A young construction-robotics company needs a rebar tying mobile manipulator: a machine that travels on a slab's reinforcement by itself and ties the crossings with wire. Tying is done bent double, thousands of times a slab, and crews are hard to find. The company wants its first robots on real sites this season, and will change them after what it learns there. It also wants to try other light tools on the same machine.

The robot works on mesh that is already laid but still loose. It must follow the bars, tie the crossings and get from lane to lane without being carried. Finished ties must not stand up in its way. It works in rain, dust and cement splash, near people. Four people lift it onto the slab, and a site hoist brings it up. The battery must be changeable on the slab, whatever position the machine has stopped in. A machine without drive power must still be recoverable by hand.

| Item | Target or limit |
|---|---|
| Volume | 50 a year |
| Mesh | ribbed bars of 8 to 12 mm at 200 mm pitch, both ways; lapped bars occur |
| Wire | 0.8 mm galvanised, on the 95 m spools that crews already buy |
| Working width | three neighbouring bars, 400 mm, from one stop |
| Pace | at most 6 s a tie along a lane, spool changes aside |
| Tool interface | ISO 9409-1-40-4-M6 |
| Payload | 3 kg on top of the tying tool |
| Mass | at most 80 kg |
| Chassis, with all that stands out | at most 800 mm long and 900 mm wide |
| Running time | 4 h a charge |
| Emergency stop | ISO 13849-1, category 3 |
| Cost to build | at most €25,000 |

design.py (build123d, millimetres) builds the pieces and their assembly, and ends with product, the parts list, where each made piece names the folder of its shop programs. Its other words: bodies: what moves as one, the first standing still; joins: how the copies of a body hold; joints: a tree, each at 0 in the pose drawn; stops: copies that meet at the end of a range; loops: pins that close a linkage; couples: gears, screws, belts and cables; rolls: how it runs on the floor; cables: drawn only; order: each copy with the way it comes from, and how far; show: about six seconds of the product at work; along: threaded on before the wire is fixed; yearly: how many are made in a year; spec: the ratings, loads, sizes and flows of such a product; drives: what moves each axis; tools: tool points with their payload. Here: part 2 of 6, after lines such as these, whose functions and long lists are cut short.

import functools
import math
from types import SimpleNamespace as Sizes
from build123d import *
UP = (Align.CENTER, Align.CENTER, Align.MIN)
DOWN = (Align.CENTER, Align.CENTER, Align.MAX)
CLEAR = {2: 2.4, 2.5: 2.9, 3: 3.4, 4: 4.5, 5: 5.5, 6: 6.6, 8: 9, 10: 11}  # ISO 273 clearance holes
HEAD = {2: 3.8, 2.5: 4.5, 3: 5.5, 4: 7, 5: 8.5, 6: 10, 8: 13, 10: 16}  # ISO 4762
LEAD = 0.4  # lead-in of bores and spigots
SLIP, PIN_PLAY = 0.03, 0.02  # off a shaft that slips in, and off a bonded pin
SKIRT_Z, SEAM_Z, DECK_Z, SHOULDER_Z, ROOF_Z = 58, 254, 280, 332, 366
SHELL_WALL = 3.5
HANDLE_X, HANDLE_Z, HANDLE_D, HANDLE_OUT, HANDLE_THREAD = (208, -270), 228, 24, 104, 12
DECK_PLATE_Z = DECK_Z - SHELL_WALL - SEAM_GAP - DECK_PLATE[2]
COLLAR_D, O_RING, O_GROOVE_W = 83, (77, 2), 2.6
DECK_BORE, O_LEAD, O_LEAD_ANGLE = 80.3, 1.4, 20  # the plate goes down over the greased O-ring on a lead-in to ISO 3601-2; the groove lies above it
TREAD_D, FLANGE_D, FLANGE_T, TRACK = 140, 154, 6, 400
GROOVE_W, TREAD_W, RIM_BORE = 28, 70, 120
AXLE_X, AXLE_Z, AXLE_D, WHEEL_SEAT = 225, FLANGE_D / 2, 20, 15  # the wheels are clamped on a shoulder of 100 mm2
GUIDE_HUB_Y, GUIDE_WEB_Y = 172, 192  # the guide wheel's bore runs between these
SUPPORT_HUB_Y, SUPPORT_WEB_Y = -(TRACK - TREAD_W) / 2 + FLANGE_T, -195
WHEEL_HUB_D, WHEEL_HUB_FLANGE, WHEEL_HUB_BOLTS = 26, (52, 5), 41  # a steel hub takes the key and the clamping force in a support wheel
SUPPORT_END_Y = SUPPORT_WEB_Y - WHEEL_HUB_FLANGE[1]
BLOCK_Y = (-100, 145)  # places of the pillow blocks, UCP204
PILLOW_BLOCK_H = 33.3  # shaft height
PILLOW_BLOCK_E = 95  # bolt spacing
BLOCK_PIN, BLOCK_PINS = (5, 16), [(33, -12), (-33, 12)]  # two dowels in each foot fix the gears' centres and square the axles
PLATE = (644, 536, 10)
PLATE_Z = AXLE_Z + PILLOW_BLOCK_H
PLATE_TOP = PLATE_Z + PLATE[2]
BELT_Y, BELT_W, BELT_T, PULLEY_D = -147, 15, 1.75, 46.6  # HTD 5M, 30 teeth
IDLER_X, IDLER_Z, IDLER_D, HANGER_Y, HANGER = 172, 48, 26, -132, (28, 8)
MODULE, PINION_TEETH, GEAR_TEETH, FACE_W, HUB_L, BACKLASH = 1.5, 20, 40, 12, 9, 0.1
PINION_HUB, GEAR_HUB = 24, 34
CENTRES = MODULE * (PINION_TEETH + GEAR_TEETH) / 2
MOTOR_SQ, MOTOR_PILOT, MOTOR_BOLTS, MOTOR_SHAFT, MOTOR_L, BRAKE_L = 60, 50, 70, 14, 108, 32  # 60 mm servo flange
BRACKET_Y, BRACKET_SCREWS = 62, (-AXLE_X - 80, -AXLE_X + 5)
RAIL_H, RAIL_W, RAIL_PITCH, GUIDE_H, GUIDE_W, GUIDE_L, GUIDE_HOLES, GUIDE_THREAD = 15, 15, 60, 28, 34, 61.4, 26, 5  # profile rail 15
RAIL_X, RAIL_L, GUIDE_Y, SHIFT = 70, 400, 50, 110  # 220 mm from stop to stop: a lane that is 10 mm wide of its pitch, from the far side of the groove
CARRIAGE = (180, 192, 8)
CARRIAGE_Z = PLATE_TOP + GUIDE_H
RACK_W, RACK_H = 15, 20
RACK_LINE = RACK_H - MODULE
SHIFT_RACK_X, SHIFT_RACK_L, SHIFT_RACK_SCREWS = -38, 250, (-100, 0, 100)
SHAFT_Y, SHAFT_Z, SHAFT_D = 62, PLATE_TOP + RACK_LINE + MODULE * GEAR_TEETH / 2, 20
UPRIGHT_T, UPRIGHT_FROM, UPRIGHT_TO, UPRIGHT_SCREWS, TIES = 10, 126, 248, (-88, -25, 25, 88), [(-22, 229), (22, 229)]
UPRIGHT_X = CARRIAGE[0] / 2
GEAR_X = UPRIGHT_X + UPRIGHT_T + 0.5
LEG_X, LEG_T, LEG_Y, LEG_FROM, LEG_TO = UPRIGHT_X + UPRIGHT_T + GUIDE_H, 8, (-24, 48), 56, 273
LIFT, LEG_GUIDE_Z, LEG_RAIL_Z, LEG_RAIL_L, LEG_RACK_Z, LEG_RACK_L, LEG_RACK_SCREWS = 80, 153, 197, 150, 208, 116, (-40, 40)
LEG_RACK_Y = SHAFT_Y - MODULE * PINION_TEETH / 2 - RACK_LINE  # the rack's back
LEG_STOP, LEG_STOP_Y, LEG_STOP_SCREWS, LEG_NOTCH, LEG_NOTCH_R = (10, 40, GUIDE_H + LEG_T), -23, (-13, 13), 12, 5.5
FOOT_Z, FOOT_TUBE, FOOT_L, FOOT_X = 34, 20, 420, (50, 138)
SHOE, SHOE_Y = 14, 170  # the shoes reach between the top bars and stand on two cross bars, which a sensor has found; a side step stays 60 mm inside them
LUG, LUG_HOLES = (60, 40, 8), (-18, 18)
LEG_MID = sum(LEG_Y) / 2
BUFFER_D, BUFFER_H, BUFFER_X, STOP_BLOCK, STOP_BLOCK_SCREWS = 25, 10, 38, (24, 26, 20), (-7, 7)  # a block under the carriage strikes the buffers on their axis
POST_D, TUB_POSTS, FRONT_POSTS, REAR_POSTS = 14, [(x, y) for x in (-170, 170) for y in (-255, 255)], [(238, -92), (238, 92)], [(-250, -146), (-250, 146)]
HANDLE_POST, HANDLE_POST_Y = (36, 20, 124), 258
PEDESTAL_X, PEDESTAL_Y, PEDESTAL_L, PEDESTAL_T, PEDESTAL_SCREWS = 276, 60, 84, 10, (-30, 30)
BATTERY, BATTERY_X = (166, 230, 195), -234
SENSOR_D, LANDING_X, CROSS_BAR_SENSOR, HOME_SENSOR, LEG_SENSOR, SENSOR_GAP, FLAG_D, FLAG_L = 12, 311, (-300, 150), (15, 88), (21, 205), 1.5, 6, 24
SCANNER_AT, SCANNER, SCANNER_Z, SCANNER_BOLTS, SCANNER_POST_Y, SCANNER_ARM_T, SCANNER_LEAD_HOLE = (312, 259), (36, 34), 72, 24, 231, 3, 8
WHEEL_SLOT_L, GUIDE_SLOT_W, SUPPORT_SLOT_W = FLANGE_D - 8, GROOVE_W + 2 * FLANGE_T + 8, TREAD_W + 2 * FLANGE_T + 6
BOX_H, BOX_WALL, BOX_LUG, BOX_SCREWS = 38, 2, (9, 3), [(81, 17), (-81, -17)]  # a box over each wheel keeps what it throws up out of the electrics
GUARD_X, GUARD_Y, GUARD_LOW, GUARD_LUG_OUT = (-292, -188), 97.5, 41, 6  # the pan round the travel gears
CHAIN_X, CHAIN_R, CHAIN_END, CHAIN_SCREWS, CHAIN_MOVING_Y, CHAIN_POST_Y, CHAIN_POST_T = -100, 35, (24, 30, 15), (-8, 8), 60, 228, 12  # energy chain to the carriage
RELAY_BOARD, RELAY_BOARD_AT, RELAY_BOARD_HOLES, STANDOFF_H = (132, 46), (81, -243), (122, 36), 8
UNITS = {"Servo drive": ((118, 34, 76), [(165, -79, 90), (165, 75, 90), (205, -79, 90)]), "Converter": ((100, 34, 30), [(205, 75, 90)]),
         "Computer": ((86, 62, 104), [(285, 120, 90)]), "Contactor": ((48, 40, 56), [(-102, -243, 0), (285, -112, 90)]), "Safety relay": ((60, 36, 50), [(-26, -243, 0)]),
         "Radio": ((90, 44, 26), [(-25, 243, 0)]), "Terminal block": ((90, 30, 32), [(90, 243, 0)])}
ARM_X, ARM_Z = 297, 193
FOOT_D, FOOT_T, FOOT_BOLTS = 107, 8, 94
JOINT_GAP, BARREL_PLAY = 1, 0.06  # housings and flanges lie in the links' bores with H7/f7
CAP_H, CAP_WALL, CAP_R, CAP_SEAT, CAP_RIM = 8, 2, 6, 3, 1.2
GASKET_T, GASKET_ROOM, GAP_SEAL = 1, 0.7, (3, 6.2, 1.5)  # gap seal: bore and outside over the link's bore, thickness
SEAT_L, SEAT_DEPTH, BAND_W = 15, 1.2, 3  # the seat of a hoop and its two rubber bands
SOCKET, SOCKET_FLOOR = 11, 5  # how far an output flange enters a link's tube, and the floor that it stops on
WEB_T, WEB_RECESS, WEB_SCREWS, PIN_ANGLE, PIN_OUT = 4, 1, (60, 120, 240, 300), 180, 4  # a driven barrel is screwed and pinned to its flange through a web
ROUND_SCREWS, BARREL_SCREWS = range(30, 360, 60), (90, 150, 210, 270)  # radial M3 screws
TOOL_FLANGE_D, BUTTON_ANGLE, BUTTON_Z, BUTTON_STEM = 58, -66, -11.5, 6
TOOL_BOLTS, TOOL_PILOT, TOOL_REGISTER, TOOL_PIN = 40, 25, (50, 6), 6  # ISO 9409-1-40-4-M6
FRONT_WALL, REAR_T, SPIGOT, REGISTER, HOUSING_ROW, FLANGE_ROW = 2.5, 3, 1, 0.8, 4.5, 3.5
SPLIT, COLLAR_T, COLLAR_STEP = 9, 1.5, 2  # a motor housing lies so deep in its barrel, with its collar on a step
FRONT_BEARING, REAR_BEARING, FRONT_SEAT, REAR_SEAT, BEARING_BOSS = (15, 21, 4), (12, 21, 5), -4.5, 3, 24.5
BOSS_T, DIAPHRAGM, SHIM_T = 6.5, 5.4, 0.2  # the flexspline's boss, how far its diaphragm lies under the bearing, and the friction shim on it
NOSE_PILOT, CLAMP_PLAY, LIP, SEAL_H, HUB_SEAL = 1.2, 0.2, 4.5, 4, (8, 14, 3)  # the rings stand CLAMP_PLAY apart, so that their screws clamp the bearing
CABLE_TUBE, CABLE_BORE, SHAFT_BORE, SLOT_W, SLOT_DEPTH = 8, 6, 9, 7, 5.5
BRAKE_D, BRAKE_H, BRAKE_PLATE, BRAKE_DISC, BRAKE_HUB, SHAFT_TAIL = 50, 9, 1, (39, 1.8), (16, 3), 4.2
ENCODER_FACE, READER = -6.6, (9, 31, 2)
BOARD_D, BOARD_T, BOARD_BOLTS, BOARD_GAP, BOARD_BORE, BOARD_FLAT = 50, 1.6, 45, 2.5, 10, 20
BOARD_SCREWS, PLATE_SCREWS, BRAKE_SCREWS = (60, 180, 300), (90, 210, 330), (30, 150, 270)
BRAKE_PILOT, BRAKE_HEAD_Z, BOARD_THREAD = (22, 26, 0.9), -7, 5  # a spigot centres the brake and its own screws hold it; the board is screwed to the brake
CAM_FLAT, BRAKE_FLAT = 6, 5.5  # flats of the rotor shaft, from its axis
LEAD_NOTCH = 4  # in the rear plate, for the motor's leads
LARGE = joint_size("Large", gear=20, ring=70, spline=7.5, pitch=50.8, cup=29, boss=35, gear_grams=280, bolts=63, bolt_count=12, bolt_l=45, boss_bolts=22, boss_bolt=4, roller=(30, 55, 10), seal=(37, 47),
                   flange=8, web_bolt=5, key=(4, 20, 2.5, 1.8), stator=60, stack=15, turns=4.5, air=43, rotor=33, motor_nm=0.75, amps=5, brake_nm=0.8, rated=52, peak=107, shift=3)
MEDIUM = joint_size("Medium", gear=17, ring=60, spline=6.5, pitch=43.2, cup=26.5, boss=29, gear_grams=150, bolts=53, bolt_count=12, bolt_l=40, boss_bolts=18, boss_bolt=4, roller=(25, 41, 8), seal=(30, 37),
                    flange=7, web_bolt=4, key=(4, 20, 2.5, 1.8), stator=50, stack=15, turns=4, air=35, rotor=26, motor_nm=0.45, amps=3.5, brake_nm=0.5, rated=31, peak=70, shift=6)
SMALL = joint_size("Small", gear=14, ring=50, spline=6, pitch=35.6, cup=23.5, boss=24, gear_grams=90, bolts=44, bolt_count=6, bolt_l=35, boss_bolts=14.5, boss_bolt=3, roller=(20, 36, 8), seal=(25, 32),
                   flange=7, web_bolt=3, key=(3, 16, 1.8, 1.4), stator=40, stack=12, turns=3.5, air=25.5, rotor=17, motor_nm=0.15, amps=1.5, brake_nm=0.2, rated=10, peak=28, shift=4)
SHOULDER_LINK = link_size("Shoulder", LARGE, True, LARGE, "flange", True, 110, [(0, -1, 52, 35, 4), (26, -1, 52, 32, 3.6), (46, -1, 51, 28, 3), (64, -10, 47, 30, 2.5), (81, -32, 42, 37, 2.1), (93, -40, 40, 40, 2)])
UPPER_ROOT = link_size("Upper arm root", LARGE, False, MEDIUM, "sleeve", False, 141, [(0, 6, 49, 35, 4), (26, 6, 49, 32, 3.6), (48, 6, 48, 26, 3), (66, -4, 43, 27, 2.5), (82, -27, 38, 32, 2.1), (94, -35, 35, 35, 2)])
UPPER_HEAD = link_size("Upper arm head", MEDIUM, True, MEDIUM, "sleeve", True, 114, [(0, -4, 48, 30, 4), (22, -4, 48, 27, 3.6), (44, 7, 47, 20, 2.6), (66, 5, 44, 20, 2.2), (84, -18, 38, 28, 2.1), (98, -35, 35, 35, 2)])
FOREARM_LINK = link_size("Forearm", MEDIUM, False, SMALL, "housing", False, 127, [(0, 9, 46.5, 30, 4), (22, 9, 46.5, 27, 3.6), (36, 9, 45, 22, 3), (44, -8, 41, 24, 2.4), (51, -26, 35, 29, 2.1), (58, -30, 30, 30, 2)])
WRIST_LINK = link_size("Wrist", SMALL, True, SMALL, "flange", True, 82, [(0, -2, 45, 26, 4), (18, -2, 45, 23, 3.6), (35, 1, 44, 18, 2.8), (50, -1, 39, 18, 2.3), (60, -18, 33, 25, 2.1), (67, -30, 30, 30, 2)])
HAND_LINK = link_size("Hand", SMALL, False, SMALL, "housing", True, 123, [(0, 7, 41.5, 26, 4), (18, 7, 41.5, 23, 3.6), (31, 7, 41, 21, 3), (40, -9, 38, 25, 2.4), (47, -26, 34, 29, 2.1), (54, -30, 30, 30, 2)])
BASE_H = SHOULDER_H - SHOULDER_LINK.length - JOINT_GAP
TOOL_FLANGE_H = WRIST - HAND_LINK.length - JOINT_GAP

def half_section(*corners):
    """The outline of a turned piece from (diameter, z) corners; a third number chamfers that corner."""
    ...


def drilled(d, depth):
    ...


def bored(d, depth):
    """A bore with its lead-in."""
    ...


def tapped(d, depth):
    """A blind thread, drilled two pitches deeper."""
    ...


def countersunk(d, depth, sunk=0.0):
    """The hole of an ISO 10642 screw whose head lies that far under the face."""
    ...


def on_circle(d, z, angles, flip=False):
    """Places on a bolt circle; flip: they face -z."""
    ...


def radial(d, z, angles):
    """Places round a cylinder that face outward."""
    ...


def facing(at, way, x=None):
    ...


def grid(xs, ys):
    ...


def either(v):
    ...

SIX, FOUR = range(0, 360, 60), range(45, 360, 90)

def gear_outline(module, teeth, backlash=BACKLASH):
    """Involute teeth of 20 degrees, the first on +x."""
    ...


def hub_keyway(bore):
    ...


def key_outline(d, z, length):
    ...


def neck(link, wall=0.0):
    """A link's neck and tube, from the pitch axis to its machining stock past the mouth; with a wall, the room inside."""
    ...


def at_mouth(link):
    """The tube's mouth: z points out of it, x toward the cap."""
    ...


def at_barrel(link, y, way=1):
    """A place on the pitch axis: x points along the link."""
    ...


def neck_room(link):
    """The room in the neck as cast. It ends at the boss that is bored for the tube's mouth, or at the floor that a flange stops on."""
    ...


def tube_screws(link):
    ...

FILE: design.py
def barrel_screws(link):
    return [at_barrel(link, link.stop + HOUSING_ROW) * at for at in radial(link.barrel.barrel, 0, BARREL_SCREWS)]


def web_screws(link):
    return [at_barrel(link, link.stop + WEB_T) * at for at in on_circle(link.barrel.web_bolts, 0, WEB_SCREWS)]


def keyway_end(size):
    """How far the link's keyway runs past the motor housing's front face."""
    return size.key[1] / 2 + 2 - size.key_z


def housing_seat(size, lead, length):
    """The bore of a motor housing whose front face lies so deep: a step for its collar, and a keyway that clocks it and takes its torque."""
    width, _, _, depth = size.key
    bored(size.d + COLLAR_STEP, lead + COLLAR_T)
    drilled(size.d, length)
    Box(size.d / 2 + depth, width, lead + keyway_end(size), align=(Align.MAX, Align.CENTER, Align.MAX), mode=Mode.SUBTRACT)


def pin_hole(size, depth):
    """Takes the output flange's dowel."""
    with Locations(*on_circle(size.web_bolts, 0, [PIN_ANGLE])):
        drilled(size.web_bolt, depth)


HEAD_SUNK = 0.25  # a radial screw's head lies this far under the round face


def cap_bolts(size):
    return (size.d + size.barrel) / 2


@functools.cache
def cast_link(name):
    link = LINKS[name]
    outside, room, barrel, tube = neck(link), neck_room(link), link.barrel, link.tube
    with BuildPart() as casting:
        add(outside)
        split(bisect_by=Plane.YZ.offset(link.length), keep=Keep.BOTTOM)
        with Locations(at_barrel(link, link.y0)):
            Cylinder(barrel.barrel / 2, link.y1 - link.y0, align=UP)
        with Locations(at_barrel(link, link.y0, -1)):
            if link.holds:
                housing_seat(barrel, SPLIT, link.y1 - link.y0)
            else:
                bored(barrel.d, link.stop - link.y0)
        add(room, mode=Mode.SUBTRACT)
        if not link.holds:
            with Locations(at_barrel(link, link.y1)):
                drilled(barrel.d, WEB_RECESS)
                drilled(barrel.web_hole, WEB_RECESS + WEB_T)
                pin_hole(barrel, WEB_RECESS + WEB_T)
            with Locations(*web_screws(link)):
                countersunk(barrel.web_bolt, WEB_T)
        with Locations(at_mouth(link)):
            if link.mouth == "housing":
                housing_seat(tube, tube.mouth_z, link.depth)
            else:
                bored(tube.d, link.depth)
            if link.mouth == "flange":
                pin_hole(tube, SOCKET + SOCKET_FLOOR)
        if link.seat:
            with BuildSketch(Plane(at_mouth(link))):
                Circle(tube.tube / 2 + 3)
                Circle(tube.tube / 2 - SEAT_DEPTH, mode=Mode.SUBTRACT)
            extrude(amount=-SEAT_L, mode=Mode.SUBTRACT)
        with Locations(*tube_screws(link), *(barrel_screws(link) if link.holds else [])):
            countersunk(3, 6.5, HEAD_SUNK)
        with Locations(*[at_barrel(link, link.y1) * at for at in on_circle(cap_bolts(barrel), 0, FOUR)]):
            tapped(2, 6)
    return casting.part


LINKS = {k.name: k for k in (SHOULDER_LINK, UPPER_ROOT, UPPER_HEAD, FOREARM_LINK, WRIST_LINK, HAND_LINK)}


def make_shoulder_link():
    return cast_link(SHOULDER_LINK.name)


def make_upper_arm_root():
    return cast_link(UPPER_ROOT.name)


def make_upper_arm_head():
    return cast_link(UPPER_HEAD.name)


def make_forearm_link():
    return cast_link(FOREARM_LINK.name)


def make_wrist_link():
    return cast_link(WRIST_LINK.name)


def make_hand_link():
    return cast_link(HAND_LINK.name)


COLLAR_H = DECK_PLATE_Z - ARM_Z  # the deck plate rests on this step
O_GROOVE_Z = COLLAR_H + O_LEAD
BASE_SCREWS = radial(LARGE.tube, BASE_H - LARGE.mouth_z - HOUSING_ROW, ROUND_SCREWS)


def make_arm_base():
    with BuildPart() as base:
        revolve(half_section((LARGE.d, 0, LEAD), (FOOT_D, 0, LEAD), (FOOT_D, FOOT_T, 1), (COLLAR_D, FOOT_T, 0.8), (COLLAR_D, COLLAR_H), (LARGE.tube, COLLAR_H), (LARGE.tube, O_GROOVE_Z),
                             (O_RING[0], O_GROOVE_Z), (O_RING[0], O_GROOVE_Z + O_GROOVE_W), (LARGE.tube, O_GROOVE_Z + O_GROOVE_W), (LARGE.tube, BASE_H, LEAD), (LARGE.d, BASE_H)), Axis.Z)
        with Locations((0, 0, BASE_H)):
            housing_seat(LARGE, LARGE.mouth_z, BASE_H)
        with Locations(*on_circle(FOOT_BOLTS, FOOT_T, SIX)):
            drilled(CLEAR[5], FOOT_T)
        with Locations(*BASE_SCREWS):
            countersunk(3, 6.5, HEAD_SUNK)
    return base.part


SLEEVE_L, SLEEVE_ROW = 2 * SOCKET + JOINT_GAP, SOCKET - FLANGE_ROW + JOINT_GAP / 2


def make_splice_sleeve():
    """Joins the two castings of the upper arm"""
    d, half = MEDIUM.d - BARREL_PLAY, SLEEVE_L / 2
    with BuildPart() as sleeve:
        revolve(half_section((d - 13, -half, LEAD), (d, -half, LEAD), (d, half, LEAD), (d - 13, half, LEAD)), Axis.Z)
        with Locations(*radial(d, -SLEEVE_ROW, ROUND_SCREWS), *radial(d, SLEEVE_ROW, ROUND_SCREWS)):
            drilled(3, 8)
    return sleeve.part


def make_cap(size):
    """Its rim bears on the barrel, and the gasket lies in the channel between rim and spigot."""
    r, bore, crown = size.barrel / 2, size.d / 2, 2
    with BuildPart() as cap:
        with BuildSketch(Plane.XZ) as outline:
            with BuildLine():
                Polyline((0, CAP_H - CAP_WALL), (bore - 6, CAP_H - CAP_WALL - crown), (bore - 2, 0), (bore - 2, -0.8), (bore - 0.25, -0.8), (bore - 0.25, GASKET_ROOM),
                         (r - CAP_RIM, GASKET_ROOM), (r - CAP_RIM, 0), (r, 0), (r, CAP_H - crown))
                TangentArc((0, CAP_H), (r, CAP_H - crown), tangent=(1, 0))
                Line((0, CAP_H), (0, CAP_H - CAP_WALL))
            make_face()
            fillet(outline.vertices().group_by(Axis.X)[-1].sort_by(Axis.Y)[-1], CAP_R - 0.5)
        revolve(axis=Axis.Z)
        with BuildSketch(Plane.XY.offset(CAP_SEAT)):
            with PolarLocations(cap_bolts(size) / 2 + 3, len(FOUR), FOUR[0]):
                SlotCenterToCenter(6, 4.4)
        extrude(amount=CAP_H, mode=Mode.SUBTRACT)
        with Locations(*on_circle(cap_bolts(size), CAP_SEAT, FOUR)):
            drilled(CLEAR[2], CAP_SEAT)
    return cap.part


def make_cap_gasket(size):
    with BuildPart() as gasket:
        with BuildSketch():
            Circle(size.barrel / 2 - CAP_RIM - 0.3)
            Circle(size.d / 2, mode=Mode.SUBTRACT)
            with PolarLocations(cap_bolts(size) / 2 + 1, len(FOUR), FOUR[0]):
                SlotCenterToCenter(2, CLEAR[2], mode=Mode.SUBTRACT)
        extrude(amount=GASKET_T)
    return gasket.part


HOOP_W = SEAT_L + JOINT_GAP / 2 - 2 * BAND_W


def make_hoop(size):
    """Slit and a little narrower than its seat, so that it springs on, grips and hides the screws."""
    with BuildPart() as hoop:
        with BuildSketch():
            Circle(size.tube / 2)
            Circle(size.tube / 2 - SEAT_DEPTH - 0.1, mode=Mode.SUBTRACT)
            Rectangle(size.tube, 0.8, align=(Align.MIN, Align.CENTER), mode=Mode.SUBTRACT)
        extrude(amount=HOOP_W)
    return hoop.part


def band_bore(size):
    """Two per cent under its seat."""
    return math.floor(4.9 * (size.tube - 2 * SEAT_DEPTH)) / 5


def make_band(size):
    return make_ring(band_bore(size), size.tube + 0.6, BAND_W)


J6_OUTPUT = Rot(0, 0, BUTTON_ANGLE)  # the button's lead lies in the output flange's slot
TOOL_FLANGE_SCREWS = [J6_OUTPUT * at for at in radial(TOOL_FLANGE_D, SOCKET - FLANGE_ROW - TOOL_FLANGE_H, ROUND_SCREWS)]
BUTTON_PLACE, TOOL_PIN_PLACE = radial(TOOL_FLANGE_D, BUTTON_Z, [BUTTON_ANGLE])[0], Pos(TOOL_BOLTS / 2, 0, 0)


def make_tool_flange():
    back, floor, (register, step) = -TOOL_FLANGE_H, SOCKET - TOOL_FLANGE_H, TOOL_REGISTER
    with BuildPart() as flange:
        revolve(half_section((TOOL_PILOT, 0, LEAD), (register - SLIP, 0, LEAD), (register - SLIP, -step), (TOOL_FLANGE_D, -step, LEAD), (TOOL_FLANGE_D, back, LEAD),
                             (SMALL.d, back, LEAD), (SMALL.d, floor), (TOOL_PILOT, floor)), Axis.Z)
        with Locations(*on_circle(TOOL_BOLTS, 0, FOUR)):
            drilled(6, -floor)
        with Locations(TOOL_PIN_PLACE):
            drilled(TOOL_PIN, -floor)
        with Locations(J6_OUTPUT):
            pin_hole(SMALL, -floor)
        with Locations(*TOOL_FLANGE_SCREWS):
            countersunk(3, 5, HEAD_SUNK)
        with Locations(BUTTON_PLACE):
            drilled(4, BUTTON_STEM)
    return flange.part


# ---------------------------------------------------------------- arm: joint modules
def housing_key_seat(s):
    """The floor of the key's seat, on the side away from the leads."""
    return Plane((s.key[2] - s.d / 2, 0, s.key_z), (0, 0, 1), (-1, 0, 0))


def make_motor_housing(s):
    (_, seat, width), d, collar = FRONT_BEARING, s.d - BARREL_PLAY, s.d + COLLAR_STEP - 0.1
    with BuildPart() as housing:
        revolve(half_section((seat - 2, REGISTER), (s.register - SLIP, REGISTER), (s.register - SLIP, 0), (collar, 0, 0.2), (collar, -COLLAR_T), (d, -COLLAR_T), (d, s.end, LEAD),
                             (s.stator, s.end, LEAD), (s.stator, s.stack_z), (s.stator - 2, s.stack_z), (s.stator - 2, -FRONT_WALL), (BEARING_BOSS, -FRONT_WALL), (BEARING_BOSS, FRONT_SEAT),
                             (seat + SLIP, FRONT_SEAT, LEAD), (seat + SLIP, FRONT_SEAT + width), (seat - 2, FRONT_SEAT + width)), Axis.Z)
        with BuildSketch(housing_key_seat(s)):
            SlotOverall(s.key[1], s.key[0])
        extrude(amount=s.key[0], mode=Mode.SUBTRACT)
        with Locations(*on_circle(s.bolts, 0, s.bolt_angles)):
            tapped(3, 5.4)
        with Locations(*on_circle(s.d - 6, s.end, PLATE_SCREWS, True)):
            tapped(2, 6)
        if BOARD_BOLTS > s.stator:
            with Locations(*on_circle(BOARD_BOLTS, s.end, BRAKE_SCREWS, True)):
                drilled(CLEAR[2], 1.5)  # room for the tips of the brake's screws
        with Locations(*radial(d, -HOUSING_ROW, ROUND_SCREWS)):
            drilled(3, 7.5)
    return housing.part


def make_rear_plate(s):
    """z = 0 lies on the housing's rear face."""
    (_, seat, width), (bore, pilot, high) = REAR_BEARING, BRAKE_PILOT
    with BuildPart() as plate:
        revolve(half_section((seat - 2.5, -REAR_T), (bore, -REAR_T), (bore, -REAR_T - high), (pilot - SLIP, -REAR_T - high, 0.3), (pilot - SLIP, -REAR_T),
                             (s.d - 0.4, -REAR_T, 0.2), (s.d - 0.4, 0), (s.stator - SLIP, 0), (s.stator - SLIP, SPIGOT, 0.3), (BEARING_BOSS, SPIGOT), (BEARING_BOSS, REAR_SEAT),
                             (seat + SLIP, REAR_SEAT, LEAD), (seat + SLIP, REAR_SEAT - width), (seat - 2.5, REAR_SEAT - width)), Axis.Z)
        with Locations(*on_circle(s.d - 6, 0, PLATE_SCREWS)):
            drilled(CLEAR[2], REAR_T)
        with Locations(*on_circle(BOARD_BOLTS, SPIGOT, BRAKE_SCREWS)):
            drilled(2, SPIGOT + REAR_T)
        with BuildSketch():
            with Locations((s.stator / 2 - 4 + 10, 0)):
                SlotCenterToCenter(20, LEAD_NOTCH)
        extrude(amount=REAR_T, both=True, mode=Mode.SUBTRACT)
    return plate.part


def make_rotor_shaft(s):
    cam, back, tail, rotor_end = REGISTER + 0.5, s.end + REAR_SEAT, s.brake_z - SHAFT_TAIL, s.stack_z - s.stack
    front, rear = FRONT_BEARING[0], REAR_BEARING[0]
    with BuildPart() as shaft:
        revolve(half_section((SHAFT_BORE, s.spline), (14 - SLIP, s.spline, 0.3), (14 - SLIP, cam), (front, cam, 0.2), (front, FRONT_SEAT), (front + 1.5, FRONT_SEAT), (front + 1.5, s.stack_z + 1.5),
                             (s.rotor + 2, s.stack_z + 1.5), (s.rotor + 2, s.stack_z), (s.rotor - SLIP, s.stack_z), (s.rotor - SLIP, rotor_end, 0.3),
                             (rear + 2.5, rotor_end), (rear + 2.5, back), (rear, back), (rear, tail, 0.3), (SHAFT_BORE, tail)), Axis.Z)
        with Locations((CAM_FLAT + 2, 0, cam)):
            Box(4, 14, 8, align=UP, mode=Mode.SUBTRACT)
        with Locations((BRAKE_FLAT + 2, 0, s.brake_z)):
            Box(4, 14, 8, align=DOWN, mode=Mode.SUBTRACT)
    return shaft.part


def make_cup_ring(s):
    """Surrounds the flexspline's cup. Its nose centres the bearing ring and bears on the output bearing's outer ring."""
    race, face, roof = s.roller[1], s.cup - NOSE_PILOT, s.cup - DIAPHRAGM + 1
    with BuildPart() as ring:
        revolve(half_section((s.pitch + 1.5, s.spline - REGISTER), (s.register - SLIP, s.spline - REGISTER), (s.register - SLIP, s.spline), (s.ring, s.spline, 0.2), (s.ring, face, 0.2),
                             (race - SLIP, face), (race - SLIP, s.cup, 0.2), (race - 5, s.cup), (race - 5, roof), (s.pitch + 1.5, roof)), Axis.Z)
        with Locations(*on_circle(s.bolts, s.cup, s.bolt_angles)):
            drilled(CLEAR[3], s.cup)
    return ring.part


HEAD_NOTCH = HEAD[3] + 0.5


def make_bearing_ring(s):
    """Its lip clamps the split outer ring and holds the output's seal."""
    race, back, top = s.roller[1], s.cup - NOSE_PILOT + CLAMP_PLAY, s.race + LIP
    with BuildPart() as ring:
        revolve(half_section((race, back, 0.3), (s.ring, back, 0.2), (s.ring, top, LEAD), (s.seal[1], top, LEAD), (s.seal[1], s.race), (race, s.race)), Axis.Z)
        with BuildSketch(Plane.XY.offset(s.head_z)):
            with PolarLocations(s.bolts / 2 + 2, s.bolt_count, s.bolt_angles[0]):
                SlotCenterToCenter(4, HEAD_NOTCH)
        extrude(amount=top - s.head_z, mode=Mode.SUBTRACT)
        with Locations(*on_circle(s.bolts, s.head_z, s.bolt_angles)):
            drilled(CLEAR[3], s.head_z)
    return ring.part


def make_output_flange(s):
    """Its neck is the seal's track."""
    bore, neck, back = s.roller[0] - PIN_PLAY, s.seal[0], s.face - s.flange
    with BuildPart() as flange:
        revolve(half_section((CABLE_TUBE + SLIP, s.cup, LEAD), (bore, s.cup, LEAD), (bore, s.race), (neck, s.race, LEAD), (neck, back), (s.d - BARREL_PLAY, back, 0.2), (s.d - BARREL_PLAY, s.face, LEAD),
                             (CABLE_TUBE + SLIP, s.face)), Axis.Z)
        with BuildSketch(Plane.XY.offset(s.face)):
            with Locations((s.d / 2, 0)):
                SlotCenterToCenter(s.d, SLOT_W)  # the cable's way out
        extrude(amount=-SLOT_DEPTH, mode=Mode.SUBTRACT)
        with Locations((0, 0, s.face)):
            drilled(s.recess, s.face - s.boss_head_z)  # the cable's room to bend
            pin_hole(s, s.flange)
        with Locations(*on_circle(s.boss_bolts, s.face, ROUND_SCREWS)):
            drilled(CLEAR[s.boss_bolt], s.face - s.cup)
            drilled(HEAD[s.boss_bolt] + 0.5, s.face - s.boss_head_z)
        with Locations(*on_circle(s.web_bolts, s.face, WEB_SCREWS)):
            drilled(s.web_bolt, s.flange)
        with Locations(*radial(s.d - BARREL_PLAY, s.face - FLANGE_ROW, ROUND_SCREWS)):
            tapped(3, 7.8)
    return flange.part


def tube_length(s):
    return s.boss_head_z - s.brake_z + BRAKE_H


def make_cable_tube(s):
    """Glued into the output flange; it guides the cable and brings the output's angle back to the board."""
    with BuildPart() as tube:
        revolve(half_section((CABLE_BORE, 0, 0.3), (CABLE_TUBE, 0, 0.2), (CABLE_TUBE, tube_length(s), 0.2), (CABLE_BORE, tube_length(s), 0.3)), Axis.Z)
    return tube.part


def make_driver_board():
    with BuildPart() as board:
        with BuildSketch():
            Circle(BOARD_D / 2)
            split(bisect_by=Plane.YZ.offset(BOARD_FLAT), keep=Keep.BOTTOM)
            Circle(BOARD_BORE / 2, mode=Mode.SUBTRACT)
            with PolarLocations(BOARD_BOLTS / 2, 3, BOARD_SCREWS[0]):
                Circle(1.1, mode=Mode.SUBTRACT)
        extrude(amount=BOARD_T)
    return board.part


def make_circular_spline(s):
    with BuildPart() as spline:
        revolve(half_section((s.register, 0), (s.ring, 0, 0.2), (s.ring, s.spline, 0.2), (s.register, s.spline), (s.register, s.spline - 1), (s.pitch + 0.3, s.spline - 1), (s.pitch + 0.3, 1), (s.register, 1)), Axis.Z)
        with Locations(*on_circle(s.bolts, s.spline, s.bolt_angles)):
            drilled(CLEAR[3], s.spline)
    return spline.part


def make_flexspline(s):
    mouth, floor, top = REGISTER + 0.5, s.cup - DIAPHRAGM, s.cup - SHIM_T
    with BuildPart() as cup:
        revolve(half_section((s.pitch - 1, mouth), (s.pitch, mouth), (s.pitch, floor), (s.boss, floor), (s.boss, top), (CABLE_TUBE + 0.1, top),
                             (CABLE_TUBE + 0.1, top - BOSS_T), (s.boss + 1, top - BOSS_T), (s.boss + 1, floor - 0.5), (s.pitch - 1, floor - 0.5)), Axis.Z)
        with Locations(*on_circle(s.boss_bolts, top, ROUND_SCREWS)):
            drilled(s.boss_bolt, BOSS_T)
    return cup.part


def make_friction_shim(s):
    """Its friction of 0.4 lets the boss screws hold 150, 120 and 55 N m."""
    with BuildPart() as shim:
        with BuildSketch():
            Circle(s.boss / 2)
            Circle(CABLE_TUBE / 2 + 0.1, mode=Mode.SUBTRACT)
            with PolarLocations(s.boss_bolts / 2, len(ROUND_SCREWS), ROUND_SCREWS[0]):
                Circle(CLEAR[s.boss_bolt] / 2, mode=Mode.SUBTRACT)
        extrude(amount=-SHIM_T)
    return shim.part


def flatted_bore(d, flat):
    with BuildSketch() as bore:
        Circle(d / 2)
        split(bisect_by=Plane.YZ.offset(flat + SLIP), keep=Keep.BOTTOM)
    return bore.sketch


def make_wave_generator(s):
    """Its hub holds the seal that runs on the cable tube."""
    high = s.spline - REGISTER - 0.5
    with BuildPart() as generator:
        Cylinder(s.pitch / 2 - 0.6, high, align=UP)
        Cylinder(HUB_SEAL[1] / 2 + 2, high + HUB_SEAL[2], align=UP)
        extrude(flatted_bore(14, CAM_FLAT), high, mode=Mode.SUBTRACT)
        with Locations((0, 0, high + HUB_SEAL[2])):
            bored(HUB_SEAL[1], HUB_SEAL[2])
    return generator.part


def make_shaft_seal(shaft, d, width):
    """Its lip is drawn a little into the shaft."""
    with BuildPart() as seal:
        revolve(half_section((d + 0.1, 0, 0.3), (d + 0.1, width), (shaft + 0.6, width), (shaft + 0.6, 0.45 * width), (shaft - 0.3, 0.25 * width), (shaft + 0.8, 0)), Axis.Z)
    return seal.part


def make_stator(s):
    """Lamination stack and potted windings; z = 0 is the stack's front face."""
    with BuildPart() as stator:
        revolve(half_section((s.air + 1, s.turns, 0.5), (s.stator - 3.5, s.turns, 1), (s.stator - 3.5, 0), (s.stator - SLIP, 0), (s.stator - SLIP, -s.stack), (s.stator - 3.5, -s.stack),
                             (s.stator - 3.5, -s.stack - s.turns, 1), (s.air + 1, -s.stack - s.turns, 0.5), (s.air + 1, -s.stack), (s.air, -s.stack), (s.air, 0), (s.air + 1, 0)), Axis.Z)
    return stator.part


def make_rotor(s):
    return make_ring(s.rotor, s.air - 0.8, s.stack)


BOARD_THREADS = on_circle(BOARD_BOLTS, -BRAKE_H, BOARD_SCREWS, True)


def make_brake_body():
    """Coil, springs and armature; they press the disc against the brake's own steel plate at z = 0."""
    (disc, thick), (_, seat, deep) = BRAKE_DISC, READER
    armature = -BRAKE_PLATE - thick - 0.1
    with BuildPart() as body:
        revolve(half_section((BRAKE_PILOT[1], 0), (BRAKE_D, 0), (BRAKE_D, -BRAKE_H), (seat + SLIP, -BRAKE_H), (seat + SLIP, deep - BRAKE_H), (seat - 1.5, deep - BRAKE_H), (seat - 1.5, armature),
                             (disc + 1, armature), (disc + 1, -BRAKE_PLATE), (BRAKE_PILOT[1], -BRAKE_PLATE)), Axis.Z)
        with Locations(*on_circle(BOARD_BOLTS, 0, BRAKE_SCREWS)):
            drilled(CLEAR[2], BRAKE_H)
        with Locations(*on_circle(BRAKE_D, BRAKE_HEAD_Z, BRAKE_SCREWS)):
            Box(BRAKE_D - BOARD_BOLTS + HEAD[2] + 0.6, HEAD[2] + 0.6, BRAKE_H, align=DOWN, mode=Mode.SUBTRACT)
        with Locations(*BOARD_THREADS):
            drilled(2, BOARD_THREAD)
        for angles, width in ((PLATE_SCREWS, 6), ([0], 12)):  # room for the plate's screws, and for the leads
            with Locations(*on_circle(BRAKE_D + 2, 0, angles)):
                Box(11, width, BRAKE_H, align=DOWN, mode=Mode.SUBTRACT)
    return body.part


def make_brake_disc():
    """It floats on the square hub."""
    with BuildPart() as disc:
        with BuildSketch(Plane.XY.offset(-BRAKE_PLATE - 0.05)):
            Circle(BRAKE_DISC[0] / 2)
            RectangleRounded(BRAKE_HUB[0] + 0.06, BRAKE_HUB[0] + 0.06, 2, mode=Mode.SUBTRACT)
        extrude(amount=-BRAKE_DISC[1])
    return disc.part


def make_brake_hub():
    with BuildPart() as hub:
        with BuildSketch():
            RectangleRounded(BRAKE_HUB[0], BRAKE_HUB[0], 2)
            add(flatted_bore(REAR_BEARING[0] + SLIP, BRAKE_FLAT), mode=Mode.SUBTRACT)
        extrude(amount=-BRAKE_HUB[1])
    return hub.part


def make_motor_encoder_ring():
    bore = REAR_BEARING[0] + SLIP
    with BuildPart() as ring:
        revolve(half_section((bore, -BRAKE_HUB[1]), (28, -BRAKE_HUB[1]), (28, ENCODER_FACE), (21, ENCODER_FACE), (21, -SHAFT_TAIL), (bore, -SHAFT_TAIL)), Axis.Z)
    return ring.part


# ---------------------------------------------------------------- chassis
RAIL_SCREWS = grid(either(RAIL_X), [RAIL_PITCH * k for k in range(-3, 4)])
BLOCK_SCREWS = grid([end * AXLE_X + x for end in (1, -1) for x in either(PILLOW_BLOCK_E / 2)], BLOCK_Y)
HANGER_SCREWS = [(end * IDLER_X + x, HANGER_Y) for end in (1, -1) for x in either(7)]
MOTOR_BRACKET_SCREWS = [(x, BRACKET_Y + UPRIGHT_T / 2) for x in BRACKET_SCREWS]
PEDESTAL_HOLES = grid([PEDESTAL_X + x for x in PEDESTAL_SCREWS], either(PEDESTAL_Y))
HANDLE_POST_SCREWS = grid([at + x for at in HANDLE_X for x in either(10)], either(HANDLE_POST_Y))

BUFFER_Y = SHIFT + STOP_BLOCK[2] + BUFFER_H  # the middle of a fixed stop block
STOP_BLOCK_HOLES = grid([BUFFER_X + x for x in STOP_BLOCK_SCREWS], either(BUFFER_Y))
SCANNER_POSTS = [(end * SCANNER_AT[0], end * SCANNER_POST_Y) for end in (1, -1)]
BATTERY_SCREWS = grid([BATTERY_X + 10, BATTERY_X + 40], either(BATTERY[1] / 2 + 8))
RELAY_BOARD_SCREWS = [(RELAY_BOARD_AT[0] + x, RELAY_BOARD_AT[1] + y) for x, y in grid(either(RELAY_BOARD_HOLES[0] / 2), either(RELAY_BOARD_HOLES[1] / 2))]
CABLE_HOLE, SENSOR_LEAD_HOLE, CABLE_HOLE_D = (-304, -140), (15, 45), 12.5
CABLE_POSTS, CABLE_POST_H = [(9, -222), (-131, -222), (-76, 222), (60, 222)], 86
WHEELS, LANDING_SENSORS = grid(either(AXLE_X), either(TRACK / 2)), grid(either(LANDING_X), either(TRACK / 2))
WHEEL_BOX_SCREWS = [(x + u, y + v) for x, y in WHEELS for u, v in BOX_SCREWS]
BLOCK_PIN_HOLES = [(x + u, y - v) for x, y in grid(either(AXLE_X), BLOCK_Y) for u, v in BLOCK_PINS]
GUARD_SCREWS = [(x + way * GUARD_LUG_OUT, (BRACKET_Y + UPRIGHT_T + GUARD_Y) / 2) for x, way in zip(GUARD_X, (-1, 1))]
CHAIN_SCREW_X = -UPRIGHT_X - UPRIGHT_T / 2
CHAIN_POST_SCREWS = [(CHAIN_SCREW_X, CHAIN_POST_Y + y) for y in CHAIN_SCREWS]


def unit_screws(name):
    (length, _, _), places = UNITS[name]
    return [tuple((Pos(x, y) * Rot(0, 0, turn) * Pos(end, 0)).position)[:2] for x, y, turn in places for end in either(length / 2 + 5)]


def make_base_plate():
    """z = 0 is its underside."""
    top = PLATE[2]
    slot_from, slot_to = LEG_Y[0] - SHIFT - 6, LEG_Y[1] + SHIFT + 6
    with BuildPart() as plate:
        with BuildSketch():
            RectangleRounded(*PLATE[:2], 30)
            with Locations(*grid(either(AXLE_X), [TRACK / 2])):
                RectangleRounded(WHEEL_SLOT_L, GUIDE_SLOT_W, 5, mode=Mode.SUBTRACT)
            with Locations(*grid(either(AXLE_X), [-TRACK / 2])):
                RectangleRounded(WHEEL_SLOT_L, SUPPORT_SLOT_W, 5, mode=Mode.SUBTRACT)
            with Locations(*grid(either(LEG_X), [(slot_from + slot_to) / 2])):
                RectangleRounded(36, slot_to - slot_from, 6, mode=Mode.SUBTRACT)
        extrude(amount=top)
        threads = {3: RELAY_BOARD_SCREWS, 4: [*RAIL_SCREWS, *CABLE_POSTS, *WHEEL_BOX_SCREWS, *GUARD_SCREWS, *[p for name in UNITS for p in unit_screws(name)]],
                   6: BATTERY_SCREWS, 10: BLOCK_SCREWS, SENSOR_D: [CROSS_BAR_SENSOR, HOME_SENSOR]}
        for d, spots in {**threads, BLOCK_PIN[0]: BLOCK_PIN_HOLES}.items():
            with Locations(*[(x, y, top) for x, y in spots]):
                drilled(d, top)
        with Locations(*[(x, y, top) for x, y in [*HANGER_SCREWS, *MOTOR_BRACKET_SCREWS]]):
            countersunk(5, top)
        with Locations(*[(x, y, top) for x, y in [*TUB_POSTS, *SCANNER_POSTS]]):
            countersunk(6, top)
        with Locations(*[Pos(x, y, 0) * Rot(180, 0, 0) for x, y in [*PEDESTAL_HOLES, *HANDLE_POST_SCREWS, *FRONT_POSTS, *REAR_POSTS]]):
            countersunk(6, top)
        with Locations(*[Pos(x, y, 0) * Rot(180, 0, 0) for x, y in [*[(SHIFT_RACK_X, y - SHAFT_Y) for y in SHIFT_RACK_SCREWS], *CHAIN_POST_SCREWS, *STOP_BLOCK_HOLES]]):
            countersunk(5, top)
        with Locations(*[(x, y, top) for x, y in [CABLE_HOLE, SENSOR_LEAD_HOLE, *LANDING_SENSORS]]):
            drilled(CABLE_HOLE_D, top)
    return plate.part


def wheel_box(width):
    """z = 0 lies on the base plate, over a wheel's slot of that width."""
    with BuildPart() as box:
        with BuildSketch():
            with Locations(*[(x - math.copysign(BOX_LUG[0] / 2, x), y) for x, y in BOX_SCREWS]):
                SlotCenterToCenter(BOX_LUG[0], BOX_LUG[0])
            with Locations(*BOX_SCREWS):
                Circle(CLEAR[4] / 2, mode=Mode.SUBTRACT)
        extrude(amount=BOX_LUG[1])
        for wall, mode in ((BOX_WALL, Mode.ADD), (0, Mode.SUBTRACT)):
            half = WHEEL_SLOT_L / 2 + wall
            with BuildSketch(Plane.XZ):
                with BuildLine():
                    Polyline((half, BOX_LUG[1]), (half, 0), (-half, 0), (-half, BOX_LUG[1]))
                    ThreePointArc((-half, BOX_LUG[1]), (0, BOX_H + wall), (half, BOX_LUG[1]))
                make_face()
            extrude(amount=width / 2 + wall, both=True, mode=mode)
    return box.part


def make_guide_wheel_box():
    return wheel_box(GUIDE_SLOT_W)


def make_support_wheel_box():
    return wheel_box(SUPPORT_SLOT_W)


def make_gear_guard():
    """It goes up over the axle; the motor's bracket closes its other side."""
    (x0, x1), near, high = GUARD_X, BRACKET_Y + UPRIGHT_T, PLATE_Z - GUARD_LOW
    with BuildPart() as guard:
        with BuildSketch(Plane.XY.offset(PLATE_Z)):
            with Locations(((x0 + x1) / 2, GUARD_SCREWS[0][1])):
                SlotCenterToCenter(x1 - x0 + 2 * GUARD_LUG_OUT, BOX_LUG[0] + 2)
            with Locations(*GUARD_SCREWS):
                Circle(CLEAR[4] / 2, mode=Mode.SUBTRACT)
        extrude(amount=-BOX_LUG[1])
        for wall, mode in ((0, Mode.ADD), (BOX_WALL, Mode.SUBTRACT)):
            with BuildSketch(Plane.XZ.offset(-near)) as outline:
                with Locations(((x0 + x1) / 2, PLATE_Z)):
                    Rectangle(x1 - x0 - 2 * wall, high - wall, align=(Align.CENTER, Align.MAX))
                fillet(outline.vertices().group_by(Axis.Y)[0], 20 - wall)
            extrude(amount=near + wall - GUARD_Y, mode=mode)
        with BuildSketch(Plane.XZ):
            with Locations((-AXLE_X, PLATE_Z)):
                SlotCenterToCenter(2 * PILLOW_BLOCK_H, AXLE_D + 2, rotation=90)
        extrude(amount=-GUARD_Y, mode=Mode.SUBTRACT)
    return guard.part


def make_axle(driven=False):
    """z runs along the robot's y. The rear one has a keyway for the travel gear."""
    ends = SUPPORT_END_Y + 0.5, GUIDE_WEB_Y - 0.5
    seat = WHEEL_SEAT - SLIP
    with BuildPart() as axle:
        revolve(half_section((0, ends[0]), (seat, ends[0], 0.5), (seat, SUPPORT_HUB_Y), (AXLE_D, SUPPORT_HUB_Y, 0.3), (AXLE_D, GUIDE_HUB_Y, 0.3), (seat, GUIDE_HUB_Y), (seat, ends[1], 0.5), (0, ends[1])), Axis.Z)
        for d, z, length in AXLE_KEYS[:3 + driven]:
            extrude(key_outline(d, z, length), 4, mode=Mode.SUBTRACT)
        with Locations(Pos(0, 0, ends[1]), Pos(0, 0, ends[0]) * Rot(180, 0, 0)):
            tapped(6, 16)
    return axle.part


TRAVEL_GEAR_Y = BRACKET_Y + UPRIGHT_T + 0.5
AXLE_KEYS = [(WHEEL_SEAT, (GUIDE_HUB_Y + GUIDE_WEB_Y) / 2, 14), (WHEEL_SEAT, SUPPORT_HUB_Y - 13, 20), (AXLE_D, BELT_Y + 4, 20), (AXLE_D, TRAVEL_GEAR_Y + 10.5, 20)]


def make_front_axle():
    return make_axle()


def make_rear_axle():
    return make_axle(True)


def make_guide_wheel():
    """z = 0 is the middle of the groove, which takes a lap of two 12 mm bars, or one bar that lies 8 mm off its place."""
    half, hub, web = GROOVE_W / 2 + FLANGE_T, GUIDE_HUB_Y - TRACK / 2, GUIDE_WEB_Y - TRACK / 2
    with BuildPart() as wheel:
        revolve(half_section((WHEEL_SEAT, hub, LEAD), (36, hub, 1), (36, -half), (FLANGE_D, -half, 1), (FLANGE_D, -GROOVE_W / 2, 2), (TREAD_D, -GROOVE_W / 2), (TREAD_D, GROOVE_W / 2),
                             (FLANGE_D, GROOVE_W / 2, 2), (FLANGE_D, half, 1), (RIM_BORE + 6, half, 1), (RIM_BORE + 6, web), (WHEEL_SEAT, web, LEAD)), Axis.Z)
        hub_keyway(WHEEL_SEAT)
    return wheel.part


def make_support_wheel():
    """z = 0 is the middle of the tread, which is wide to take up errors in the bars' spacing."""
    half, web = TREAD_W / 2 + FLANGE_T, SUPPORT_WEB_Y + TRACK / 2
    with BuildPart() as wheel:
        revolve(half_section((WHEEL_HUB_D, half, LEAD), (FLANGE_D, half, 1), (FLANGE_D, TREAD_W / 2, 2), (TREAD_D, TREAD_W / 2), (TREAD_D, -TREAD_W / 2), (FLANGE_D, -TREAD_W / 2, 2),
                             (FLANGE_D, -half, 1), (RIM_BORE - 12, -half, 1), (RIM_BORE - 12, web), (WHEEL_HUB_D, web, LEAD)), Axis.Z)
        with Locations(*on_circle(WHEEL_HUB_BOLTS, web, FOUR, True)):
            tapped(5, 17)
    return wheel.part


def make_wheel_hub():
    """z = 0 lies on the support wheel's web."""
    (flange, thick), length, d = WHEEL_HUB_FLANGE, SUPPORT_HUB_Y - SUPPORT_WEB_Y, WHEEL_HUB_D - SLIP
    with BuildPart() as hub:
        revolve(half_section((WHEEL_SEAT, length, LEAD), (d, length, 0.5), (d, 0), (flange, 0), (flange, -thick, 0.5), (WHEEL_SEAT, -thick, LEAD)), Axis.Z)
        hub_keyway(WHEEL_SEAT)
        with Locations(*on_circle(WHEEL_HUB_BOLTS, 0, FOUR)):
            drilled(CLEAR[5], thick)
    return hub.part


def spur_gear(teeth, bore, hub=0):
    outline = gear_outline(MODULE, teeth)
    with BuildPart() as gear:
        extrude(outline, FACE_W)
        if hub:
            Cylinder(hub / 2, FACE_W + HUB_L, align=UP)
        Cylinder(bore / 2, FACE_W + HUB_L, align=UP, mode=Mode.SUBTRACT)
        hub_keyway(bore)
        if hub:
            with Locations(hub_screw(hub)):
                drilled(4, hub / 2)
    return gear.part


def hub_screw(d):
    return radial(d, FACE_W + HUB_L / 2, [90])[0]


def make_pinion():
    return spur_gear(PINION_TEETH, MOTOR_SHAFT, PINION_HUB)


def make_reduction_gear():
    return spur_gear(GEAR_TEETH, MOTOR_SHAFT)


def make_hub_gear():
    return spur_gear(GEAR_TEETH, AXLE_D, GEAR_HUB)


def rack_teeth(length, first):
    """The gaps of a rack along x whose back lies on y = 0; one gap is centred on x = first."""
    pitch, lean = math.pi * MODULE, math.tan(math.radians(20))
    floor, mouth = (pitch / 2 + BACKLASH + 2 * lean * h for h in (-1.25 * MODULE, MODULE + 0.5))
    count = int(length / pitch)
    with BuildSketch() as gaps:
        with Locations(*[(x, RACK_LINE) for k in range(-count, count) if abs(x := first + k * pitch) < length / 2 + pitch / 2]):
            Polygon((-floor / 2, -1.25 * MODULE), (floor / 2, -1.25 * MODULE), (mouth / 2, MODULE + 0.5), (-mouth / 2, MODULE + 0.5), align=None)
    return gaps.sketch


LEG_RACK_GAP = SHAFT_Z - LEG_RACK_Z


def make_shift_rack():
    gaps = rack_teeth(SHIFT_RACK_L, 0)
    with BuildPart() as rack:
        Box(SHIFT_RACK_L, RACK_H, RACK_W, align=(Align.CENTER, Align.MIN, Align.CENTER))
        extrude(gaps, RACK_W, both=True, mode=Mode.SUBTRACT)
        with Locations(*[facing((x, 0, 0), (0, -1, 0)) for x in SHIFT_RACK_SCREWS]):
            tapped(5, 9)
    return rack.part


def make_leg_rack():
    gaps = rack_teeth(LEG_RACK_L, LEG_RACK_GAP)
    with BuildPart() as rack:
        Box(LEG_RACK_L, RACK_H, RACK_W, align=(Align.CENTER, Align.MIN, Align.CENTER))
        extrude(gaps, RACK_W, both=True, mode=Mode.SUBTRACT)
        with Locations(*[(x, 8, RACK_W / 2) for x in LEG_RACK_SCREWS]):
            drilled(6, RACK_W)
    return rack.part


def motor_seat(t):
    """Pilot bore and screw holes of a gear motor that lies behind a plate of that thickness."""
    drilled(MOTOR_PILOT, t)
    with Locations(*on_circle(MOTOR_BOLTS, 0, FOUR)):
        countersunk(5, t)


def make_motor_bracket():
    """x and y are the robot's x and z; the gears lie toward -z."""
    x0, x1, edge = BRACKET_SCREWS[0] - 6, BRACKET_SCREWS[1] + 8, -AXLE_X - AXLE_D / 2 - 2
    with BuildPart() as bracket:
        with BuildSketch() as outline:
            Polygon((x0, PLATE_Z), (x0, AXLE_Z - 33), (edge, AXLE_Z - 33), (edge, AXLE_Z + 13), (x1, AXLE_Z + 13), (x1, PLATE_Z), align=None)
            fillet(outline.vertices().filter_by_position(Axis.Y, 0, PLATE_Z - 1), 6)
        extrude(amount=UPRIGHT_T / 2, both=True)
        with Locations(Pos(-AXLE_X - CENTRES, AXLE_Z, -UPRIGHT_T / 2) * Rot(180, 0, 0)):
            motor_seat(UPRIGHT_T)
        with Locations(*[facing((x, PLATE_Z, 0), (0, 1, 0)) for x in BRACKET_SCREWS]):
            tapped(5, 11.5)
    return bracket.part


def make_tensioner_hanger():
    """The idler's stud slides in the slot; y is the robot's z."""
    low = IDLER_Z - 13
    with BuildPart() as hanger:
        with BuildSketch() as outline:
            with Locations((0, (low + PLATE_Z) / 2)):
                Rectangle(HANGER[0], PLATE_Z - low)
            fillet(outline.vertices().group_by(Axis.Y)[0], 8)
            with Locations((0, IDLER_Z)):
                SlotCenterToCenter(8, 8.5, rotation=90, mode=Mode.SUBTRACT)
        extrude(amount=HANGER[1] / 2, both=True)
        with Locations(*[facing((x, PLATE_Z, 0), (0, 1, 0)) for x in either(7)]):
            tapped(5, 11.5)
    return hanger.part


GUIDE_PATTERN = grid(either(GUIDE_HOLES / 2), either(GUIDE_HOLES / 2))
CARRIAGE_SCREWS = [(x + u, y + v) for x, y in grid(either(RAIL_X), either(GUIDE_Y)) for u, v in GUIDE_PATTERN]


def make_carriage():
    with BuildPart() as carriage:
        with BuildSketch():
            Rectangle(*CARRIAGE[:2])
            with Locations((SHIFT_RACK_X + HUB_L / 2, -SHAFT_Y)):
                RectangleRounded(FACE_W + HUB_L + 6, 60, 5.5, mode=Mode.SUBTRACT)  # the rack's gear dips through
        extrude(amount=CARRIAGE[2])
        with Locations(*[(x, y, CARRIAGE[2]) for x, y in CARRIAGE_SCREWS]):
            countersunk(4, CARRIAGE[2])
        with Locations(*[(BUFFER_X + x, 0, CARRIAGE[2]) for x in STOP_BLOCK_SCREWS]):
            countersunk(5, CARRIAGE[2])
        with Locations(*[facing((end * UPRIGHT_X, y, CARRIAGE[2] / 2), (end, 0, 0)) for end in (1, -1) for y in UPRIGHT_SCREWS]):
            tapped(5, 11.5)
    return carriage.part


def make_stop_block():
    """It stands on y = 0, and a buffer's stud goes in along z."""
    with BuildPart() as block:
        Box(*STOP_BLOCK, align=(Align.CENTER, Align.MIN, Align.CENTER))
        with Locations((0, STOP_BLOCK[1] / 2, STOP_BLOCK[2] / 2)):
            drilled(6, STOP_BLOCK[2])
        with Locations(*[facing((x, 0, 0), (0, -1, 0)) for x in STOP_BLOCK_SCREWS]):
            tapped(5, 11.5)
    return block.part


def make_upright():
    """x and y are the robot's y and z on the front one; z = 0 is the outer face."""
    with BuildPart() as upright:
        with BuildSketch() as outline:
            Polygon((-98, UPRIGHT_FROM), (98, UPRIGHT_FROM), (98, SHAFT_Z + 20), (14, UPRIGHT_TO), (-98, UPRIGHT_TO), align=None)
            fillet(outline.vertices(), 8)
        extrude(amount=-UPRIGHT_T)
        with Locations((-SHAFT_Y, SHAFT_Z + CENTRES, 0)):
            motor_seat(UPRIGHT_T)
        with Locations(*[Pos(y, SHAFT_Z, -UPRIGHT_T) * Rot(180, 0, 0) for y in either(SHAFT_Y)]):
            drilled(32, 9)  # seat of a 6002
            drilled(28, UPRIGHT_T)
        with Locations(*[(y, CARRIAGE_Z + CARRIAGE[2] / 2, 0) for y in UPRIGHT_SCREWS], *TIES):
            countersunk(5, UPRIGHT_T)
        with Locations(*[(u, LEG_GUIDE_Z + v, 0) for u, v in GUIDE_PATTERN]):
            drilled(CLEAR[4], UPRIGHT_T)
        with Locations(*[(y, LEG_GUIDE_Z + z, 0) for y, z in grid(either(LEG_STOP_Y), LEG_STOP_SCREWS)]):
            drilled(5, UPRIGHT_T)  # one pair takes the leg's stop on the front upright, the other on the rear one
        with Locations((-LEG_SENSOR[0], LEG_SENSOR[1], 0)):
            drilled(SENSOR_D, UPRIGHT_T)
        with Locations(*[facing((y - CHAIN_MOVING_Y, UPRIGHT_TO, -UPRIGHT_T / 2), (0, 1, 0)) for y in CHAIN_SCREWS]):
            tapped(3, 6)
    return upright.part


def make_post(length, thread=6):
    with BuildPart() as post:
        revolve(half_section((0, 0), (POST_D, 0, LEAD), (POST_D, length, LEAD), (0, length)), Axis.Z)
        with Locations(Pos(0, 0, length), Rot(180, 0, 0)):
            tapped(thread, 12)
    return post.part


def make_tie_bar():
    return make_post(CARRIAGE[0], 5)


def make_tub_post():
    return make_post(PLATE_Z - SKIRT_Z - SHELL_WALL)


def make_deck_post():
    return make_post(DECK_PLATE_Z - PLATE_TOP)


def make_roof_post():
    return make_post(ROOF_Z - SHELL_WALL - PLATE_TOP)


def make_scanner_post():
    return make_post(PLATE_Z - SCANNER_Z - SCANNER_ARM_T)


def make_scanner_arm():
    """The scanner hangs under the origin."""
    post = (0, SCANNER_POST_Y - SCANNER_AT[1])
    with BuildPart() as arm:
        with BuildSketch():
            Circle(SCANNER[0] / 2)
            SlotCenterPoint((0, post[1] / 2), post, POST_D)
            for d, spots in ((SCANNER_LEAD_HOLE, [(0, 0)]), (CLEAR[6], [post]), (CLEAR[3], grid(either(SCANNER_BOLTS / 2), [0]))):
                with Locations(*spots):
                    Circle(d / 2, mode=Mode.SUBTRACT)
        extrude(amount=SCANNER_ARM_T)
    return arm.part


PINION_X = GEAR_X + FACE_W + 1
SHIFT_KEYS = [(MOTOR_SHAFT, GEAR_X + FACE_W / 2, 10), (SHAFT_D, SHIFT_RACK_X + HUB_L / 2, 20)]
LIFT_KEYS = [(MOTOR_SHAFT, x, 25) for x in either(PINION_X + 1)]


def make_shift_shaft():
    """z runs along the robot's x."""
    end, seat = GEAR_X + FACE_W + 1, MOTOR_SHAFT - SLIP
    with BuildPart() as shaft:
        revolve(half_section((0, 1 - GEAR_X), (15, 1 - GEAR_X, 0.5), (15, -UPRIGHT_X), (SHAFT_D, -UPRIGHT_X, 0.3), (SHAFT_D, UPRIGHT_X, 0.3), (15, UPRIGHT_X), (15, GEAR_X), (seat, GEAR_X), (seat, end, 0.5), (0, end)), Axis.Z)
        for key in SHIFT_KEYS:
            extrude(key_outline(*key), 4, mode=Mode.SUBTRACT)
    return shaft.part


def make_lift_shaft():
    end, seat = PINION_X + FACE_W + HUB_L, MOTOR_SHAFT - SLIP
    side = [(SHAFT_D, UPRIGHT_X, 0.3), (15, UPRIGHT_X), (15, GEAR_X), (seat, GEAR_X), (seat, end, 0.5), (0, end)]
    with BuildPart() as shaft:
        revolve(half_section(*[(c[0], -c[1], *c[2:]) for c in side[::-1]], *side), Axis.Z)
        for key in LIFT_KEYS:
            extrude(key_outline(*key), 4, mode=Mode.SUBTRACT)
    return shaft.part


LUG_HOLE_Z = FOOT_Z + FOOT_TUBE + 24
LEG_RAIL_HOLES = [(0, LEG_RAIL_Z + RAIL_PITCH * k) for k in (-1, 0, 1)]
LEG_RACK_HOLES = [(LEG_RACK_Y + 8, LEG_RACK_Z + x) for x in LEG_RACK_SCREWS]


def make_leg():
    """x and y are the robot's y and z."""
    with BuildPart() as leg:
        with BuildSketch():
            with Locations((LEG_MID, (LEG_FROM + LEG_TO) / 2)):
                RectangleRounded(LEG_Y[1] - LEG_Y[0], LEG_TO - LEG_FROM, 4)
            with Locations((LEG_Y[0], LEG_GUIDE_Z + LIFT / 2)):
                RectangleRounded(2 * LEG_NOTCH, LEG_STOP[1] + LIFT, LEG_NOTCH_R, mode=Mode.SUBTRACT)
        extrude(amount=LEG_T / 2, both=True)
        for d, spots in ((CLEAR[5], LEG_RAIL_HOLES), (CLEAR[6], LEG_RACK_HOLES), (8, [(LEG_MID + y, LUG_HOLE_Z) for y in LUG_HOLES]), (FLAG_D, [LEG_SENSOR])):
            with Locations(*[(*spot, LEG_T / 2) for spot in spots]):
                drilled(d, LEG_T)
    return leg.part


def make_leg_stop():
    """x and y are the robot's y and z; it stands on the upright at z = 0."""
    with BuildPart() as stop:
        Box(*LEG_STOP, align=UP)
        with Locations(*[(0, y, LEG_STOP[2]) for y in LEG_STOP_SCREWS]):
            drilled(CLEAR[5], LEG_STOP[2])
    return stop.part


def square_tube(length):
    with BuildPart() as tube:
        with BuildSketch():
            RectangleRounded(FOOT_TUBE, FOOT_TUBE, 2.5)
            RectangleRounded(FOOT_TUBE - 3, FOOT_TUBE - 3, 1, mode=Mode.SUBTRACT)
        extrude(amount=length / 2, both=True)
    return tube.part


def make_foot_runner():
    return square_tube(FOOT_L)


def make_foot_rung():
    return square_tube(FOOT_X[1] - FOOT_X[0] - FOOT_TUBE)


SHOE_L = FOOT_X[1] - FOOT_X[0] + FOOT_TUBE


def make_foot_shoe():
    with BuildPart() as shoe:
        Box(SHOE, SHOE, SHOE_L)
    return shoe.part


def make_foot_lug():
    with BuildPart() as lug:
        with BuildSketch() as outline:
            Rectangle(*LUG[:2], align=(Align.CENTER, Align.MIN))
            fillet(outline.vertices().group_by(Axis.Y)[-1], 6)
            with Locations(*[(x, LUG_HOLE_Z - FOOT_Z - FOOT_TUBE) for x in LUG_HOLES]):
                Circle(CLEAR[8] / 2, mode=Mode.SUBTRACT)
        extrude(amount=LUG[2] / 2, both=True)
    return lug.part


PEDESTAL_H = ARM_Z - PEDESTAL_T - PLATE_TOP


def make_pedestal_side():
    with BuildPart() as side:
        Box(PEDESTAL_L, PEDESTAL_H, PEDESTAL_T)
        with Locations(*[facing((x, end * PEDESTAL_H / 2, 0), (0, end, 0)) for x in PEDESTAL_SCREWS for end in (1, -1)]):
            tapped(6, 12)
    return side.part


def make_pedestal_top():
    """z = 0 is the face under the arm, on its first axis."""
    back, half = PEDESTAL_X - PEDESTAL_L / 2 - ARM_X, PEDESTAL_Y + 10
    with BuildPart() as top:
        with BuildSketch() as outline:
            Polygon((back, -half), (25, -half), (56, -32), (56, 32), (25, half), (back, half), align=None)
            fillet(outline.vertices(), 8)
        extrude(amount=-PEDESTAL_T)
        with Locations(*on_circle(FOOT_BOLTS, 0, SIX)):
            drilled(5, PEDESTAL_T)
        with Locations(*[(x - ARM_X, y, 0) for x, y in PEDESTAL_HOLES]):
            countersunk(6, PEDESTAL_T)
        with Locations(*[(0, y, 0) for y in either(27)]):
            drilled(3, PEDESTAL_T)
        drilled(26, PEDESTAL_T)
    return top.part


def make_handle_post():
    with BuildPart() as post:
        Box(HANDLE_POST[0], HANDLE_POST[2], HANDLE_POST[1], align=(Align.CENTER, Align.MIN, Align.CENTER))
        with Locations((0, HANDLE_Z - PLATE_TOP, HANDLE_POST[1] / 2)):
            drilled(HANDLE_THREAD, HANDLE_POST[1])
        with Locations(*[facing((x, 0, 0), (0, -1, 0)) for x in either(10)]):
            tapped(6, 17)
    return post.part


CHAIN_POST_H = UPRIGHT_TO + 2 * CHAIN_R - PLATE_TOP


def make_chain_post():
    with BuildPart() as post:
        Box(CHAIN_END[1], CHAIN_POST_H, CHAIN_POST_T, align=(Align.CENTER, Align.MIN, Align.CENTER))
        for y, way, d, depth in ((0, -1, 5, 11.5), (CHAIN_POST_H, 1, 3, 6)):
            with Locations(*[facing((x, y, 0), (0, way, 0)) for x in CHAIN_SCREWS]):
                tapped(d, depth)
    return post.part


def make_relay_board():
    with BuildPart() as board:
        with BuildSketch():
            Rectangle(*RELAY_BOARD)
            with GridLocations(*RELAY_BOARD_HOLES, 2, 2):
                Circle(1.6, mode=Mode.SUBTRACT)
        extrude(amount=BOARD_T)
    return board.part
